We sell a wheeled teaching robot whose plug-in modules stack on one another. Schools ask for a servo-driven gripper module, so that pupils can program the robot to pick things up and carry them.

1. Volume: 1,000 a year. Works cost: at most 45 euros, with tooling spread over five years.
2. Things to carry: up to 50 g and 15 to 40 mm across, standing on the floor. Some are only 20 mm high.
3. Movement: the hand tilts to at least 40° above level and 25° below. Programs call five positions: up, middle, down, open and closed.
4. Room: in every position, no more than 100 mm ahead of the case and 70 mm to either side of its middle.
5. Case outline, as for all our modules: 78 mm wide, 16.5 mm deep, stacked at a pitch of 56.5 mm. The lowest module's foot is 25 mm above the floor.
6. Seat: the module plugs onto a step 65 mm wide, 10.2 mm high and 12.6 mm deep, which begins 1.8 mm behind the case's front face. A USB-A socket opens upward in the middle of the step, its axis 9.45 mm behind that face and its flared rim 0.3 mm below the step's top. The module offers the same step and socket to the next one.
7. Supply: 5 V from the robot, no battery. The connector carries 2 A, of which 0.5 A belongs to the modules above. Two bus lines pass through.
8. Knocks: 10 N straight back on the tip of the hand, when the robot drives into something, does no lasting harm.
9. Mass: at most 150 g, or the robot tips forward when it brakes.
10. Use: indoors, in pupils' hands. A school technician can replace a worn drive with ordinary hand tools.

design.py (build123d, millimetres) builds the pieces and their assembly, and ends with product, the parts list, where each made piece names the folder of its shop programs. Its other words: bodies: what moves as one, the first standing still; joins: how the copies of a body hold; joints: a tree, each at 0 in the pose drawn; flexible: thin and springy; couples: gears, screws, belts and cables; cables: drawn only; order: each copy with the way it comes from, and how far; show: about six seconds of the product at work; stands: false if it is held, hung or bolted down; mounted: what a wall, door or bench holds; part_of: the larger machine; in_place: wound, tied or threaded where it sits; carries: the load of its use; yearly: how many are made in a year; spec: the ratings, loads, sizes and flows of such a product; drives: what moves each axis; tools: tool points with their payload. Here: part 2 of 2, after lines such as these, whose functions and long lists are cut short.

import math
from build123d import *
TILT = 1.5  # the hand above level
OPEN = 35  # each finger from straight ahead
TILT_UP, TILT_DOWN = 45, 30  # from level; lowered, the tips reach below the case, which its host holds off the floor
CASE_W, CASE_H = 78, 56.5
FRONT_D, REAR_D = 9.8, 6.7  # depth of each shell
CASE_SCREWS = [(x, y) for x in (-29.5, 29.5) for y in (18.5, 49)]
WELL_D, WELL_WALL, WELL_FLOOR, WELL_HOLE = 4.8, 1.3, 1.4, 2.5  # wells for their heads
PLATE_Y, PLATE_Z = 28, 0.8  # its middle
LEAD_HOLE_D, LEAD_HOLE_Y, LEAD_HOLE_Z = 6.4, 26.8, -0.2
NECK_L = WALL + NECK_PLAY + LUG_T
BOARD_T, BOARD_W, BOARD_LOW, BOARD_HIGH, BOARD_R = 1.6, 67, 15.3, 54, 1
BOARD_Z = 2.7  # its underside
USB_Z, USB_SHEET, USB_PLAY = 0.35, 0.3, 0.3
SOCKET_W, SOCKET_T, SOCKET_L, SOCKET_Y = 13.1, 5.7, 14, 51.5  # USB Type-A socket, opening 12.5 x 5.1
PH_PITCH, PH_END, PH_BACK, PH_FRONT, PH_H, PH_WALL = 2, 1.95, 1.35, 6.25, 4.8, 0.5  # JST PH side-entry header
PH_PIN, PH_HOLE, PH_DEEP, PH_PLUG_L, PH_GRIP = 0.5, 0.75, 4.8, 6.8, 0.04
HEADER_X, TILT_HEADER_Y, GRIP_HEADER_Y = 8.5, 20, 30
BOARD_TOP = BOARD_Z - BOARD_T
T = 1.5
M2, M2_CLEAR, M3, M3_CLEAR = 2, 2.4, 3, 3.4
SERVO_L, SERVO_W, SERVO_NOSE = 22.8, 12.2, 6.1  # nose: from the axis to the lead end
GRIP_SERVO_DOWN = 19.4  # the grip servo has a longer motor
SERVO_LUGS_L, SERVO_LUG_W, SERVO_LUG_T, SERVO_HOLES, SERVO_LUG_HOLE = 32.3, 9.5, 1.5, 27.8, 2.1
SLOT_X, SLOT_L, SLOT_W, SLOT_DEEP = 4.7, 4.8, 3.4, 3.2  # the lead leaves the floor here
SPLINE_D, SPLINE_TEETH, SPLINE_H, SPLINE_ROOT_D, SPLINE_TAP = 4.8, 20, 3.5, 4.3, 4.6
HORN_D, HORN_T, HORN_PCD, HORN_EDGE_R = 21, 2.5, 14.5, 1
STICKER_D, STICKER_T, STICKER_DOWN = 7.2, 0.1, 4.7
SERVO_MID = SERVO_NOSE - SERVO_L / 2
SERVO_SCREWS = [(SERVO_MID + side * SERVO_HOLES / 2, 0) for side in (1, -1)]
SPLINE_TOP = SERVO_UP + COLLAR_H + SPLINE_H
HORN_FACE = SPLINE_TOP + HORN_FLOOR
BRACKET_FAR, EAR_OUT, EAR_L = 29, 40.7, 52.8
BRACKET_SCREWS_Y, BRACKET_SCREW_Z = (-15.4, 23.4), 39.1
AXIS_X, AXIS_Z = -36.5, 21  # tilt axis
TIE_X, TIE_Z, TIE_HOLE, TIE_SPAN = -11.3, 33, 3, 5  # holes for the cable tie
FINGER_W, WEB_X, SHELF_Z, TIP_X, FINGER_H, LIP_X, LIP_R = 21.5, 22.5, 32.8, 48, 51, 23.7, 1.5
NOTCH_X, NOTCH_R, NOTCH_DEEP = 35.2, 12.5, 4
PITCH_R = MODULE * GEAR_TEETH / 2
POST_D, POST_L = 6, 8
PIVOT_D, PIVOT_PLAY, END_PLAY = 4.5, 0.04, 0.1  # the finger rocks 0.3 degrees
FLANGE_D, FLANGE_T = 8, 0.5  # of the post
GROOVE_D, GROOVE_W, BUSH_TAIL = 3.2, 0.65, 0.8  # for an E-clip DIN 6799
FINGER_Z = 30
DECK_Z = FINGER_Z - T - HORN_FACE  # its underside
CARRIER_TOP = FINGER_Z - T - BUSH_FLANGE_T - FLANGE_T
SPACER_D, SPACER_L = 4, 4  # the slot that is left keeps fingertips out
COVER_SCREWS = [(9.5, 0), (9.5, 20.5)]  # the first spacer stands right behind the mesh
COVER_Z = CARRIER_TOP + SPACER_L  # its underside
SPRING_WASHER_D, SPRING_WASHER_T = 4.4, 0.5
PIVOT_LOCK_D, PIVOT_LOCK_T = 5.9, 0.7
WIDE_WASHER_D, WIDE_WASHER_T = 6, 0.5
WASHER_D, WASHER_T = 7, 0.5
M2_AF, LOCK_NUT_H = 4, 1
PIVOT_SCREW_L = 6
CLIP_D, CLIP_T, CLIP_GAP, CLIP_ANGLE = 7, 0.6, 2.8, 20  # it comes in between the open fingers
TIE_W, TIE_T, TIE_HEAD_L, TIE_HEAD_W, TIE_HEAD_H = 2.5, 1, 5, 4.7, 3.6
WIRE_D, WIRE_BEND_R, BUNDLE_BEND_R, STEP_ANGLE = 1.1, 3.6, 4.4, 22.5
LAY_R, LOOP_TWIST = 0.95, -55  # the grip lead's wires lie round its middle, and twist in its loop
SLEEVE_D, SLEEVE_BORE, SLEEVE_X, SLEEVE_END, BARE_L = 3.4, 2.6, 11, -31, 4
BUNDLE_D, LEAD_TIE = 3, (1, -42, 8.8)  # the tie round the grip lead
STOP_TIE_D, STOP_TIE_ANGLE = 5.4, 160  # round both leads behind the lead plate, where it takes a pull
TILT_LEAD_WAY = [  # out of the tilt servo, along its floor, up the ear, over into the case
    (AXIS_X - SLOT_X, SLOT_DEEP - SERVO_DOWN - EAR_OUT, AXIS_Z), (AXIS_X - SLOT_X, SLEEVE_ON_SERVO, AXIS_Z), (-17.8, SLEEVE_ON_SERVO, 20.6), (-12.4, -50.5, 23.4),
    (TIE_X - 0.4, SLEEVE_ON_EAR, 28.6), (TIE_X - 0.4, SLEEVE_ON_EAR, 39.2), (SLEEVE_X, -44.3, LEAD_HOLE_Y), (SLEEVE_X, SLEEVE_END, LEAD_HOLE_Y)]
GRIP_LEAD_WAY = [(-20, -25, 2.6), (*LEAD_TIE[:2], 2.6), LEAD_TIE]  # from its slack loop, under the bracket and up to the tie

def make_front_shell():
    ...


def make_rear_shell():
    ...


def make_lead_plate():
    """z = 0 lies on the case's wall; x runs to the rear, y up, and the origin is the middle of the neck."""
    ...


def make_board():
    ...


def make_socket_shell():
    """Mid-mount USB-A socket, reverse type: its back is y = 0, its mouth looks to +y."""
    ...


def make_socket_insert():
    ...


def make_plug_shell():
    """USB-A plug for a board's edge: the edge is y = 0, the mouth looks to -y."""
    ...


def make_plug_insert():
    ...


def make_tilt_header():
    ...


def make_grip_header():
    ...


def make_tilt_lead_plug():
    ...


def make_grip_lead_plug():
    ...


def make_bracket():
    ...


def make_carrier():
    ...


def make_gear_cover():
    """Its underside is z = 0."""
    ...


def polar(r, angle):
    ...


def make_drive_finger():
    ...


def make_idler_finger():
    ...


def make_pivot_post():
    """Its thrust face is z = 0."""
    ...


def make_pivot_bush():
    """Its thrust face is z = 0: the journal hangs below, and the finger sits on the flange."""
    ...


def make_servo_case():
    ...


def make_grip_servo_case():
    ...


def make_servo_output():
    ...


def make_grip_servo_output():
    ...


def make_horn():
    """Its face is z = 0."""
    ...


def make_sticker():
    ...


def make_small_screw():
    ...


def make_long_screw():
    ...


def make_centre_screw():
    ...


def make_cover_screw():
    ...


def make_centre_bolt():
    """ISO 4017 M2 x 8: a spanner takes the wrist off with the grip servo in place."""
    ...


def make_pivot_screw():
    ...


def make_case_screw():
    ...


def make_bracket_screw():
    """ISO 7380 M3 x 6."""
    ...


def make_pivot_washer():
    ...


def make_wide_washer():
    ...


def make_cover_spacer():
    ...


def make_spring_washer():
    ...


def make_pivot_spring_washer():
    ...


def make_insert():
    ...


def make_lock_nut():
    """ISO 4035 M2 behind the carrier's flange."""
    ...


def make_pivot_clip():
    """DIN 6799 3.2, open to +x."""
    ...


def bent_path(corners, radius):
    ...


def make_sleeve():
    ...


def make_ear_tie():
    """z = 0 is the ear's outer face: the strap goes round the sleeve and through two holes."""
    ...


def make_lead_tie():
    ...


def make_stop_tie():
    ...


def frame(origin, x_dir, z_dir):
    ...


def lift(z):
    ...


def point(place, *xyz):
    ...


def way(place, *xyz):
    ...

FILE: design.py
def screw_seats(servo, output):
    """Under the servo's two lugs, then under its horn."""
    return ([servo * Pos(x, y, -SERVO_LUG_T) * FLIP for x, y in SERVO_SCREWS]
            + [output * Pos(*polar(HORN_PCD / 2, 90 * k), HORN_FACE - HORN_T) * FLIP for k in range(4)])


def beside_sleeve(distance, angle, y):
    across, up = polar(distance, angle)
    return SLEEVE_X + across, y, LEAD_HOLE_Y + up


FLIP, TURNED_OVER = Rot(180, 0, 0), Rot(0, 180, 0)
CASE = frame((FRONT_D, 0, 0), (0, -1, 0), (-1, 0, 0))
LEAD_PLATE = CASE * frame((CASE_W / 2, PLATE_Y, LEAD_HOLE_Z), (0, 0, -1), (1, 0, 0))
BOARD = CASE * lift(BOARD_Z) * TURNED_OVER
SOCKET = CASE * Pos(0, SOCKET_Y, USB_Z) * TURNED_OVER
PLUG = CASE * Pos(0, BOARD_LOW, USB_Z) * TURNED_OVER
TILT_HEADER = CASE * Pos(HEADER_X, TILT_HEADER_Y, BOARD_TOP) * FLIP
GRIP_HEADER = CASE * Pos(HEADER_X, GRIP_HEADER_Y, BOARD_TOP) * FLIP
PLUGGED = Pos(PH_FRONT - PH_DEEP, 0, 0)
INSERTS = [CASE * Pos(-y, BRACKET_SCREW_Z, FRONT_D) for y in BRACKET_SCREWS_Y]
CARRIER = Pos(AXIS_X, 0, AXIS_Z) * Rot(0, TILT, 0)
TILT_SERVO = frame((AXIS_X, -EAR_OUT, AXIS_Z), (-1, 0, 0), (0, 1, 0))
TILT_OUTPUT = TILT_SERVO * Rot(0, 0, TILT)
GRIP_SERVO = CARRIER * Pos(0, -PITCH_R, DECK_Z) * Rot(0, 0, -90)
GRIP_OUTPUT = GRIP_SERVO * Rot(0, 0, OPEN)
DRIVE_FINGER = CARRIER * Pos(0, -PITCH_R, FINGER_Z) * Rot(0, 0, OPEN)
IDLER_FINGER = CARRIER * Pos(0, PITCH_R, FINGER_Z) * Rot(0, 0, -OPEN)
PIVOT = CARRIER * Pos(0, PITCH_R, CARRIER_TOP + FLANGE_T)
CLIP = PIVOT * lift(-POST_L - END_PLAY - GROOVE_W) * Rot(0, 0, CLIP_ANGLE)
SERVOS, OUTPUTS = (TILT_SERVO, GRIP_SERVO), (TILT_OUTPUT, GRIP_OUTPUT)
CENTRE_SEATS = [output * lift(HORN_FACE + T) for output in OUTPUTS]
TILT_SEATS, GRIP_SEATS = (screw_seats(servo, output) for servo, output in zip(SERVOS, OUTPUTS))
SPRING_SEATS = TILT_SEATS + GRIP_SEATS + [seat * lift(WIDE_WASHER_T) for seat in CENTRE_SEATS]
SPRING_SEATS += [SPRING_SEATS[-1] * lift(SPRING_WASHER_T)]  # the grip's centre screw has two
COVER_SEATS = [CARRIER * Pos(x, y, COVER_Z + T) for x, y in COVER_SCREWS]
STOP_TIE = Pos(*beside_sleeve((STOP_TIE_D - SLEEVE_D) / 2, STOP_TIE_ANGLE, NECK_L + TIE_HEAD_W / 2 - CASE_W / 2)) * Rot(0, -120, 0)

if __name__ == "__main__":
    horn, insert = make_horn(), make_insert()
    small_screw, long_screw, bracket_screw, case_screw = make_small_screw(), make_long_screw(), make_bracket_screw(), make_case_screw()
    spring_washer, wide_washer, lock_nut = make_spring_washer(), make_wide_washer(), make_lock_nut()
    cover_spacer, cover_screw = make_cover_spacer(), make_cover_screw()
    assembly = Compound(children=[
        CASE * make_front_shell(),  # Front shell-1
        CASE * make_rear_shell(),  # Rear shell-1
        LEAD_PLATE * make_lead_plate(),  # Lead plate-1
        BOARD * make_board(),  # Board-1
        SOCKET * make_socket_shell(),  # Socket shell-1
        SOCKET * make_socket_insert(),  # Socket insert-1
        PLUG * make_plug_shell(),  # Plug shell-1
        PLUG * make_plug_insert(),  # Plug insert-1
        TILT_HEADER * make_tilt_header(),  # Tilt header-1
        GRIP_HEADER * make_grip_header(),  # Grip header-1
        TILT_HEADER * PLUGGED * make_tilt_lead_plug(),  # Tilt lead plug-1
        GRIP_HEADER * PLUGGED * make_grip_lead_plug(),  # Grip lead plug-1
        *[CASE * Pos(x, y, BOARD_TOP - WELL_FLOOR) * FLIP * case_screw for x, y in CASE_SCREWS],  # Case screw
        *[place * insert for place in INSERTS],  # Insert
        Location() * make_bracket(),  # Bracket-1
        *[place * lift(T) * bracket_screw for place in INSERTS],  # Bracket screw
        TILT_SERVO * make_servo_case(),  # Servo case-1
        TILT_OUTPUT * make_servo_output(),  # Servo output-1
        GRIP_SERVO * make_grip_servo_case(),  # Grip servo case-1
        GRIP_OUTPUT * make_grip_servo_output(),  # Grip servo output-1
        *[place * lift(HORN_FACE) * horn for place in OUTPUTS],  # Horn
        TILT_SERVO * frame((SERVO_MID, SERVO_W / 2, -STICKER_DOWN), (1, 0, 0), (0, 1, 0)) * make_sticker(),  # Sticker-1
        CARRIER * make_carrier(),  # Carrier-1
        CARRIER * lift(COVER_Z) * make_gear_cover(),  # Gear cover-1
        *[seat * lift(-T - SPACER_L) * cover_spacer for seat in COVER_SEATS],  # Cover spacer
        *[seat * lift(SPRING_WASHER_T) * cover_screw for seat in COVER_SEATS],  # Cover screw
        DRIVE_FINGER * make_drive_finger(),  # Drive finger-1
        IDLER_FINGER * make_idler_finger(),  # Idler finger-1
        PIVOT * make_pivot_bush(),  # Pivot bush-1
        PIVOT * make_pivot_post(),  # Pivot post-1
        CLIP * make_pivot_clip(),  # Pivot clip-1
        IDLER_FINGER * make_pivot_washer(),  # Pivot washer-1
        IDLER_FINGER * lift(WASHER_T) * make_pivot_spring_washer(),  # Pivot spring washer-1
        IDLER_FINGER * lift(WASHER_T + PIVOT_LOCK_T) * make_pivot_screw(),  # Pivot screw-1
        Location() * make_sleeve(),  # Sleeve-1
        frame((TIE_X, -EAR_OUT, TIE_Z), (1, 0, 0), (0, -1, 0)) * make_ear_tie(),  # Ear tie-1
        frame(LEAD_TIE, (1, 0, 0), (0, -1, 0)) * make_lead_tie(),  # Lead tie-1
        STOP_TIE * make_stop_tie(),  # Stop tie-1
        *[seat * wide_washer for seat in CENTRE_SEATS],  # Wide washer
        *[seat * spring_washer for seat in SPRING_SEATS + COVER_SEATS],  # Spring washer
        *[seat * lift(SPRING_WASHER_T) * long_screw for seat in TILT_SEATS[2:]],  # Long screw
        *[seat * lift(-HORN_T - T - LOCK_NUT_H) * lock_nut for seat in TILT_SEATS[2:]],  # Lock nut
        *[seat * lift(SPRING_WASHER_T) * small_screw for seat in TILT_SEATS[:2] + GRIP_SEATS],  # Small screw
        SPRING_SEATS[-3] * lift(SPRING_WASHER_T) * make_centre_bolt(),  # Centre bolt-1
        SPRING_SEATS[-1] * lift(SPRING_WASHER_T) * make_centre_screw(),  # Centre screw-1
    ])


def copies(piece, *numbers):
    return [f"{piece}-{n}" for n in numbers]


def thread(d, pitch, start, end, male=False):
    return {"male": male, "d": d, "pitch": pitch, "from": list(start), "to": list(end)}


def notch(place, hand):
    return point(place, -NOTCH_X, hand * (FINGER_W / 2 - NOTCH_DEEP), -SHELF_Z - T / 2)


def screw_set(side, screw, *washers):
    """A screw goes in with its washers already on it."""
    name = screw.lower().replace("-", " set ")
    return [{"group": name, "steps": [{"put": [screw]}, *[{"put": [washer], "from": [-v for v in side], "travel": 12} for washer in washers]]},
            {"put": ["@" + name], "from": side, "travel": 20}]


def fasten(screws, washers, side):
    return [step for screw, washer in zip(screws, washers) for step in screw_set(side, screw, washer)]


def wire(colour, *stations):
    return {"d": WIRE_D, "finish": f"{colour} plastic", "through": [[body, [round(v, 3) for v in at], [round(v, 4) for v in heading]] for body, at, heading in stations]}


def along(path, aside=(0, 0, 0)):
    """The stations of a wire on a path, or beside it: it keeps its side through each bend."""
    aside, last = Vector(aside), path % 0
    stations, run = [("base", path @ 0 + aside, last)], 0
    for edge in path.order_edges():
        steps = math.ceil(math.degrees(edge.length / edge.radius) / STEP_ANGLE) if edge.geom_type == GeomType.CIRCLE else 1
        for k in range(1, steps + 1):
            t = min((run + k * edge.length / steps) / path.length, 1)
            heading = path % t
            if last.get_angle(heading) > 0.1:
                aside = aside.rotate(Axis((0, 0, 0), last.cross(heading)), last.get_angle(heading))
            stations.append(("base", path @ t + aside, heading))
            last = heading
        run += edge.length
    return stations


def to_plug(start, run, header_place, ways, pin):
    """The corners of a wire from the end of the sleeve to its contact."""
    contact = Vector(point(header_place * PLUGGED, PH_PLUG_L - 0.9, (pin - (ways + 1) / 2) * PH_PITCH, PH_H / 2))
    return [Vector(start) + Vector(0, run, 0), contact - Vector(0, WIRE_BEND_R, 0), contact]


def tilt_wire(colour, pin, angle, run):
    """The three wires lie 120 degrees apart in the sleeve, and leave it one after the other."""
    across, up = polar(0.6 * WIRE_D, angle)
    sleeved = along(bent_path(TILT_LEAD_WAY, BUNDLE_BEND_R), (across, 0, up))
    end = sleeved[-1][1]
    return wire(colour, *sleeved, *along(bent_path([end, *to_plug(end, run, TILT_HEADER, 3, pin)], WIRE_BEND_R))[1:])


def grip_wire(colour, pin, lay, rise, hanging, over_plate, angle, run):
    """From the servo in a slack loop under the bracket, through the tie, and into the case beside the sleeve. lay: its angle in the bundle."""
    side, up = polar(LAY_R, lay)
    path = bent_path(GRIP_LEAD_WAY, BUNDLE_BEND_R)
    bundled = along(path, Vector(0, 0, up) + (path % 0).cross(Vector(0, 0, side)))
    tied = bundled[-1][1]
    in_hole, inside = (beside_sleeve((SLEEVE_D + WIRE_D) / 2, angle, y) for y in (over_plate, SLEEVE_END))
    free = bent_path([tied, tied + Vector(0, 0, rise), hanging, in_hole, *to_plug(inside, run, GRIP_HEADER, 4, pin)], WIRE_BEND_R)
    at_servo = "carrier", point(GRIP_SERVO * Pos(SLOT_X, 0, SLOT_DEEP - GRIP_SERVO_DOWN), *polar(LAY_R, lay + LOOP_TWIST), 0), way(GRIP_SERVO, 0, 0, -1)
    return wire(colour, at_servo, *bundled, *along(free)[1:])


FRONT, REAR, NEAR, FAR = [-1, 0, 0], [1, 0, 0], [0, -1, 0], [0, 1, 0]
ABOVE, BELOW = way(CARRIER, 0, 0, 1), way(CARRIER, 0, 0, -1)
SERVO = "hobby servo micro 13 g, metal gears, 4.8 V 0.8 A, 0.18 N m"
FEEDBACK_SERVO = "hobby servo micro 14 g, high torque (MG92B class), metal gears, fourth wire for position feedback, 4.8 V 1 A, 0.3 N m"
USB_SOCKET, USB_PLUG = "USB-A socket for boards, mid-mount, reverse, 5 V 2 A", "USB-A plug for boards, reverse, 5 V 2 A"
TILT_STALL, GRIP_STALL = 0.18, 0.3  # N m
TILT_RATED, GRIP_RATED = (round(stall / 3, 2) for stall in (TILT_STALL, GRIP_STALL))  # a third of it in steady use
PAYLOAD, JAW_FRICTION, SLIP_MARGIN = 0.05, 0.3, 1.5  # kg, on the bare notches
HOLD = SLIP_MARGIN * PAYLOAD * 9.81 / (2 * JAW_FRICTION)  # newtons on each finger while it carries: 86 N mm for both, about 95 with pivot and teeth
PINCH = round(1000 * GRIP_STALL / (2 * NOTCH_X), 1)  # newtons on each finger with the servo stalled, until the controller backs it off
KNOCK = 10  # newtons on a fingertip when the host drives into something
TIE = "cable tie 2.5 x 100, nylon, 80 N"
ALUMINIUM = {"material": "aluminium 5052-H32", "finish": "#1f6fb5 anodised aluminium"}
NYLON_TIE = {"material": "pa66", "finish": "black plastic", "grams": 0.1, "flexible": True}
SERVO_SHAFT = {"material": "brass", "finish": "brass", "grams": 0.7, "threads": [thread(M2, 0.4, (0, 0, SPLINE_TOP), (0, 0, SPLINE_TOP - SPLINE_TAP))]}
BLACK_ABS = {"material": "ABS", "finish": "#232326 plastic"}

product = {
    "name": "Two-servo gripper module for a teaching robot",
    "yearly": 1000,
    "pieces": {
        "Front shell": {"folder": "front_shell", **BLACK_ABS},
        "Rear shell": {"folder": "rear_shell", **BLACK_ABS},
        "Lead plate": {"folder": "lead_plate", **BLACK_ABS},
        "Board": {"folder": "board", "material": "FR4", "finish": "green plastic"},
        "Bracket": {"folder": "bracket", **ALUMINIUM},
        "Carrier": {"folder": "carrier", **ALUMINIUM},
        "Gear cover": {"folder": "gear_cover", **ALUMINIUM},
        "Drive finger": {"folder": "drive_finger", **ALUMINIUM},
        "Idler finger": {"folder": "idler_finger", **ALUMINIUM},
        "Pivot bush": {"folder": "pivot_bush", "material": "brass C360", "finish": "brass"},
        "Pivot post": {"folder": "pivot_post", "material": "free-cutting steel 11SMnPb30", "finish": "blackened steel"},
        "Servo case": {"bought": SERVO, "material": "pa6, glass-filled", "finish": "black plastic", "grams": 12.7},
        "Servo output": {"bought": SERVO, **SERVO_SHAFT},
        "Grip servo case": {"bought": FEEDBACK_SERVO, "material": "pa6, glass-filled", "finish": "black plastic", "grams": 13.3},
        "Grip servo output": {"bought": FEEDBACK_SERVO, **SERVO_SHAFT},
        "Horn": {"bought": "round horn 21 mm with raised face and centre boss, for a 20-tooth 4.8 mm spline", "material": "pom", "finish": "white plastic", "grams": 1.2},
        "Sticker": {"bought": "round self-adhesive label 7 mm", "material": "paper", "finish": "white plastic", "grams": 0.01},
        "Socket shell": {"bought": USB_SOCKET, "material": "brass", "finish": "nickel", "grams": 1.2},
        "Socket insert": {"bought": USB_SOCKET, "material": "pbt", "finish": "white plastic", "grams": 0.6},
        "Plug shell": {"bought": USB_PLUG, "material": "brass", "finish": "nickel", "grams": 1.3},
        "Plug insert": {"bought": USB_PLUG, "material": "pbt", "finish": "white plastic", "grams": 0.7},
        "Tilt header": {"bought": "JST PH header S3B-PH-K, 3 ways, 2 A", "material": "pa66", "finish": "white plastic", "grams": 0.2},
        "Grip header": {"bought": "JST PH header S4B-PH-K, 4 ways, 2 A", "material": "pa66", "finish": "white plastic", "grams": 0.3},
        "Tilt lead plug": {"bought": "JST PH plug PHR-3 with crimp contacts, 2 A", "material": "pa66", "finish": "white plastic", "grams": 0.2},
        "Grip lead plug": {"bought": "JST PH plug PHR-4 with crimp contacts, 2 A", "material": "pa66", "finish": "white plastic", "grams": 0.2},
        "Sleeve": {"bought": "heat-shrink sleeve 3.2 mm, black, shrunk on", "material": "TPE", "finish": "black rubber", "grams": 0.4, "flexible": True},
        "Ear tie": {"bought": TIE + ", closed through two holes", **NYLON_TIE},
        "Lead tie": {"bought": TIE + ", closed on four wires", **NYLON_TIE},
        "Stop tie": {"bought": TIE + ", closed on both leads", **NYLON_TIE},
        "Case screw": {"bought": "TAPPING 2.2x8"},
        "Insert": {"bought": "INSERT M3x4"},
        "Bracket screw": {"bought": "ISO7380 M3x6", "finish": "stainless steel"},  # with a nylon locking patch on the thread
        "Small screw": {"bought": "ISO7045 M2x5", "finish": "stainless steel"},
        "Long screw": {"bought": "ISO7045 M2x6", "finish": "stainless steel"},
        "Lock nut": {"bought": "ISO4035 M2", "finish": "stainless steel"},
        "Centre screw": {"bought": "ISO7045 M2x8", "finish": "stainless steel"},
        "Centre bolt": {"bought": "ISO4017 M2x8", "finish": "stainless steel"},
        "Cover screw": {"bought": "ISO7045 M2x8", "finish": "stainless steel"},
        "Cover spacer": {"bought": "plain round spacer for M2, 4 x 2.2 x 4, brass", "material": "brass", "finish": "brass", "grams": 0.3},
        "Pivot screw": {"bought": "pan head screw M3 x 6, JIS B 1111, cross recess", "material": "stainless steel", "finish": "stainless steel", "grams": 0.6,
                        "threads": [thread(M3, 0.5, (0, 0, 0), (0, 0, -PIVOT_SCREW_L), male=True)]},
        "Pivot spring washer": {"bought": "spring lock washer M3, JIS B 1251, 3.1 x 5.9 x 0.7", "material": "zinc steel", "finish": "zinc steel", "grams": 0.1},
        "Pivot washer": {"bought": "ISO7089 M3", "finish": "stainless steel"},
        "Wide washer": {"bought": "large washer M2, 2.2 x 6 x 0.5", "material": "stainless steel", "finish": "stainless steel", "grams": 0.1},
        "Spring washer": {"bought": "spring lock washer M2, DIN 127 B, 2.1 x 4.4 x 0.5", "material": "zinc steel", "finish": "zinc steel", "grams": 0.04},
        "Pivot clip": {"bought": "DIN6799 3.2", "finish": "blackened steel"},
    },
    "bodies": {
        "base": ["Front shell-1"],
        "carrier": ["Carrier-1", "Servo output-1", "Horn-1", "Wide washer-1", "Centre bolt-1", "Grip servo case-1", "Pivot post-1",
                    *copies("Long screw", 1, 2, 3, 4), *copies("Lock nut", 1, 2, 3, 4), *copies("Small screw", 3, 4),
                    *copies("Spring washer", 3, 4, 5, 6, 7, 8, 13, 16, 17),
                    "Gear cover-1", *copies("Cover spacer", 1, 2), *copies("Cover screw", 1, 2)],
        "drive finger": ["Drive finger-1", "Grip servo output-1", "Horn-2", "Wide washer-2", "Centre screw-1",
                         *copies("Small screw", 5, 6, 7, 8), *copies("Spring washer", 9, 10, 11, 12, 14, 15)],
        "idler finger": ["Idler finger-1", "Pivot bush-1", "Pivot washer-1", "Pivot spring washer-1", "Pivot screw-1", "Pivot clip-1"],
    },
    "joins": [
        *[[insert, "Front shell-1", "press"] for insert in copies("Insert", 1, 2)],  # melted in, and held by a knurl of 4.6
        *[[part, "Board-1", "solder"] for part in ("Socket shell-1", "Plug shell-1", "Tilt header-1", "Grip header-1")],
        ["Tilt lead plug-1", "Tilt header-1", "press"],  # both plugs hold by their contacts and two small catches, and pull out by hand
        ["Grip lead plug-1", "Grip header-1", "press"],
        ["Pivot post-1", "Carrier-1", "press"],
        ["Pivot bush-1", "Idler finger-1", "press"],  # the spigot centres the finger, and the pivot screw clamps it square on the flange
        ["Sticker-1", "Servo case-1", "glue"],
        ["Ear tie-1", "Bracket-1", "tie"],
        ["Ear tie-1", "Sleeve-1", "tie"],
        ["Stop tie-1", "Sleeve-1", "tie"],
    ],
    "joints": [
        {"name": "tilt", "type": "hinge", "on": "base", "moves": "carrier", "at": point(TILT_SERVO, 0, 0, SPLINE_TOP), "axis": FAR,
         "range": [-TILT_DOWN - TILT, TILT_UP - TILT]},
        {"name": "grip", "type": "hinge", "on": "carrier", "moves": "drive finger", "at": point(GRIP_SERVO, 0, 0, SPLINE_TOP), "axis": ABOVE,
         "range": [-OPEN, 0]},
        {"name": "idler", "type": "hinge", "on": "carrier", "moves": "idler finger", "at": point(PIVOT, 0, 0, -POST_L / 2), "axis": ABOVE,
         "range": [0, OPEN]},
    ],
    "couples": [{"follows": "idler", "drive": "grip", "ratio": -1, "between": ["Idler finger-1", "Drive finger-1"]}],
    "drives": [
        {"joint": "tilt", "by": ["Servo case-1", "Servo output-1"], "rated": TILT_RATED, "peak": TILT_STALL, "speed": 600},
        {"joint": "grip", "by": ["Grip servo case-1", "Grip servo output-1"], "rated": GRIP_RATED, "peak": GRIP_STALL, "speed": 460},
    ],
    "tools": [{"on": "Drive finger-1", "at": notch(DRIVE_FINGER, 1), "payload_kg": PAYLOAD}],
    # Supply: 5 V from the host's battery through the USB-A plug J1 (2 A) and the resettable fuse F1, which lies ahead of everything; reservoir C1.
    #   J1 carries 1.1 A with both servos at their rating and the socket full. The controller starts one servo at a time, and cuts both at once
    #   if together they pass 1.4 A.
    # Socket rail: 5 V, 0.5 A through its own resettable fuse F2, for the sensor modules stacked on J2. The bus passes straight on.
    # Logic rail: 3.3 V, 20 mA, from the regulator U2, for the controller U1.
    # Tilt servo, with its driver and potentiometer inside: 5 V, 0.27 A rated, 0.8 A stalled, from the switch Q1, back through the shunt R8;
    #   header J3, by brown (return), red (5 V) and yellow (pulse) in the sleeve.
    # Grip servo, likewise: 0.33 A rated, 1 A stalled, switch Q2, shunt R9; header J4, by yellow, red and brown, and white brings its
    #   potentiometer to the controller, which closes the fingers until the servo draws its rated current.
    # The controller switches off a servo that stays over its rated current for half a second; both are off while it is in reset.
    # There is no brake, fan or stop button: the host's switch cuts the supply.
    "cables": [
        tilt_wire("brown", 1, 345, 5), tilt_wire("red", 2, 225, 4), tilt_wire("yellow", 3, 105, 3),
        grip_wire("yellow", 1, 45, 4.6, (1.2, -42.7, 28.2), -41, 90, 2),
        grip_wire("red", 2, 135, 1.8, (-0.2, -41, 21.9), -42.3, 148, 2),
        grip_wire("brown", 3, -135, 3.4, (1.1, -41, 20.2), -42.5, 184, 3),
        grip_wire("white", 4, -45, 3, (2.8, -43, 22.5), -43.5, 230, 7),
    ],
    "order": [
        {"put": ["Front shell-1"]},
        {"put": copies("Insert", 1, 2), "from": FRONT, "travel": 10},
        {"put": ["Bracket-1"], "from": FRONT, "travel": 20},
        {"put": copies("Bracket screw", 1, 2), "from": FRONT, "travel": 60},
        {"put": ["Servo case-1", "Servo output-1"], "from": NEAR, "travel": 25},
        *fasten(copies("Small screw", 1, 2), copies("Spring washer", 1, 2), NEAR),
        {"put": ["Sticker-1"], "from": [0, 0, 1], "travel": 45},
        {"group": "wrist", "steps": [
            {"put": ["Carrier-1"]},
            {"put": ["Pivot post-1"], "from": ABOVE, "travel": 15},  # the shelf lies on a forked anvil
            {"put": ["Horn-1"], "from": NEAR, "travel": 10},
            *fasten(copies("Long screw", 1, 2, 3, 4), copies("Spring washer", 3, 4, 5, 6), NEAR),
            {"put": copies("Lock nut", 1, 2, 3, 4), "from": FAR, "travel": 60}]},
        {"put": ["@wrist"], "from": FAR, "travel": 80},
        *screw_set(FAR, "Centre bolt-1", "Spring washer-13", "Wide washer-1"),
        {"put": ["Grip servo case-1", "Grip servo output-1"], "from": BELOW, "travel": 50},
        *fasten(copies("Small screw", 3, 4), copies("Spring washer", 7, 8), BELOW),
        {"group": "finger", "steps": [
            {"put": ["Drive finger-1"]},
            {"put": ["Horn-2"], "from": BELOW, "travel": 55},
            *fasten(copies("Small screw", 5, 6, 7, 8), copies("Spring washer", 9, 10, 11, 12), BELOW)]},
        {"put": ["@finger"], "from": ABOVE, "travel": 70},
        *screw_set(ABOVE, "Centre screw-1", "Spring washer-15", "Spring washer-14", "Wide washer-2"),
        {"group": "idler", "steps": [
            {"put": ["Idler finger-1"]},
            {"put": ["Pivot bush-1"], "from": BELOW, "travel": 55},
            *screw_set(ABOVE, "Pivot screw-1", "Pivot spring washer-1", "Pivot washer-1")]},
        {"put": ["@idler"], "from": ABOVE, "travel": 70},  # as far open as the drive finger: the post guides it before the teeth meet
        {"put": ["Pivot clip-1"], "from": way(CLIP, -1, 0, 0), "travel": 60},
        {"put": copies("Cover spacer", 1, 2), "from": ABOVE, "travel": 40},
        {"put": ["Gear cover-1"], "from": ABOVE, "travel": 40},
        *fasten(copies("Cover screw", 1, 2), copies("Spring washer", 16, 17), ABOVE),
        {"group": "controller", "steps": [
            {"put": ["Board-1"]},
            {"put": ["Socket shell-1", "Socket insert-1"], "from": REAR, "travel": 10},
            {"put": ["Plug shell-1", "Plug insert-1"], "from": REAR, "travel": 10},
            {"put": ["Tilt header-1", "Grip header-1"], "from": REAR, "travel": 10}]},
        {"put": ["@controller"], "from": REAR, "travel": 20},
        # The leads come on the servos with sleeve and plugs. They are laid in the front shell's open notch and plugged in from the near side.
        {"put": ["Sleeve-1"], "in_place": "threaded"},
        {"put": ["Tilt lead plug-1", "Grip lead plug-1"], "path": [[0, -6, 0], [15, 0, 0]]},
        {"put": ["Lead plate-1"], "from": REAR, "travel": 20},
        {"put": ["Stop tie-1"], "in_place": "tied"},
        {"put": ["Rear shell-1"], "from": REAR, "travel": 20},
        {"put": copies("Case screw", 1, 2, 3, 4), "from": REAR, "travel": 20},
        {"put": ["Ear tie-1", "Lead tie-1"], "in_place": "tied"},
    ],
    "show": [
        {"move": {"grip": -OPEN}, "seconds": 1},
        {"move": {"tilt": TILT_UP - TILT}, "seconds": 1.6},
        {"move": {"tilt": TILT_UP / 2 - TILT}, "seconds": 1.2},
        {"move": {"tilt": 0}, "seconds": 1.2},
        {"move": {"grip": 0}, "seconds": 1},
    ],
    "stands": False,
    "mounted": ["Front shell-1", "Rear shell-1"],
    "part_of": "wheeled teaching robot",
    "carries": [{"on": ["Drive finger-1", "Idler finger-1"], "newtons": 0.5}],
    "spec": {
        "grams": 134,
        "volts": 5,
        "work": [{"drive": "grip", "by": "motor", "out": "idler", "travel": OPEN, "newtons": round(2 * HOLD * NOTCH_X), "rated": round(1000 * GRIP_RATED)}],
        "loads": [load for copy, place, hand in (("Drive finger-1", DRIVE_FINGER, 1), ("Idler finger-1", IDLER_FINGER, -1)) for load in (
            {"on": copy, "newtons": PINCH, "way": way(place, 0, -hand, 0), "at": notch(place, hand)},
            {"on": copy, "newtons": KNOCK, "way": way(place, 1, 0, 0), "at": point(place, -TIP_X, 0, -(SHELF_Z + FINGER_H) / 2)})],
    },
}
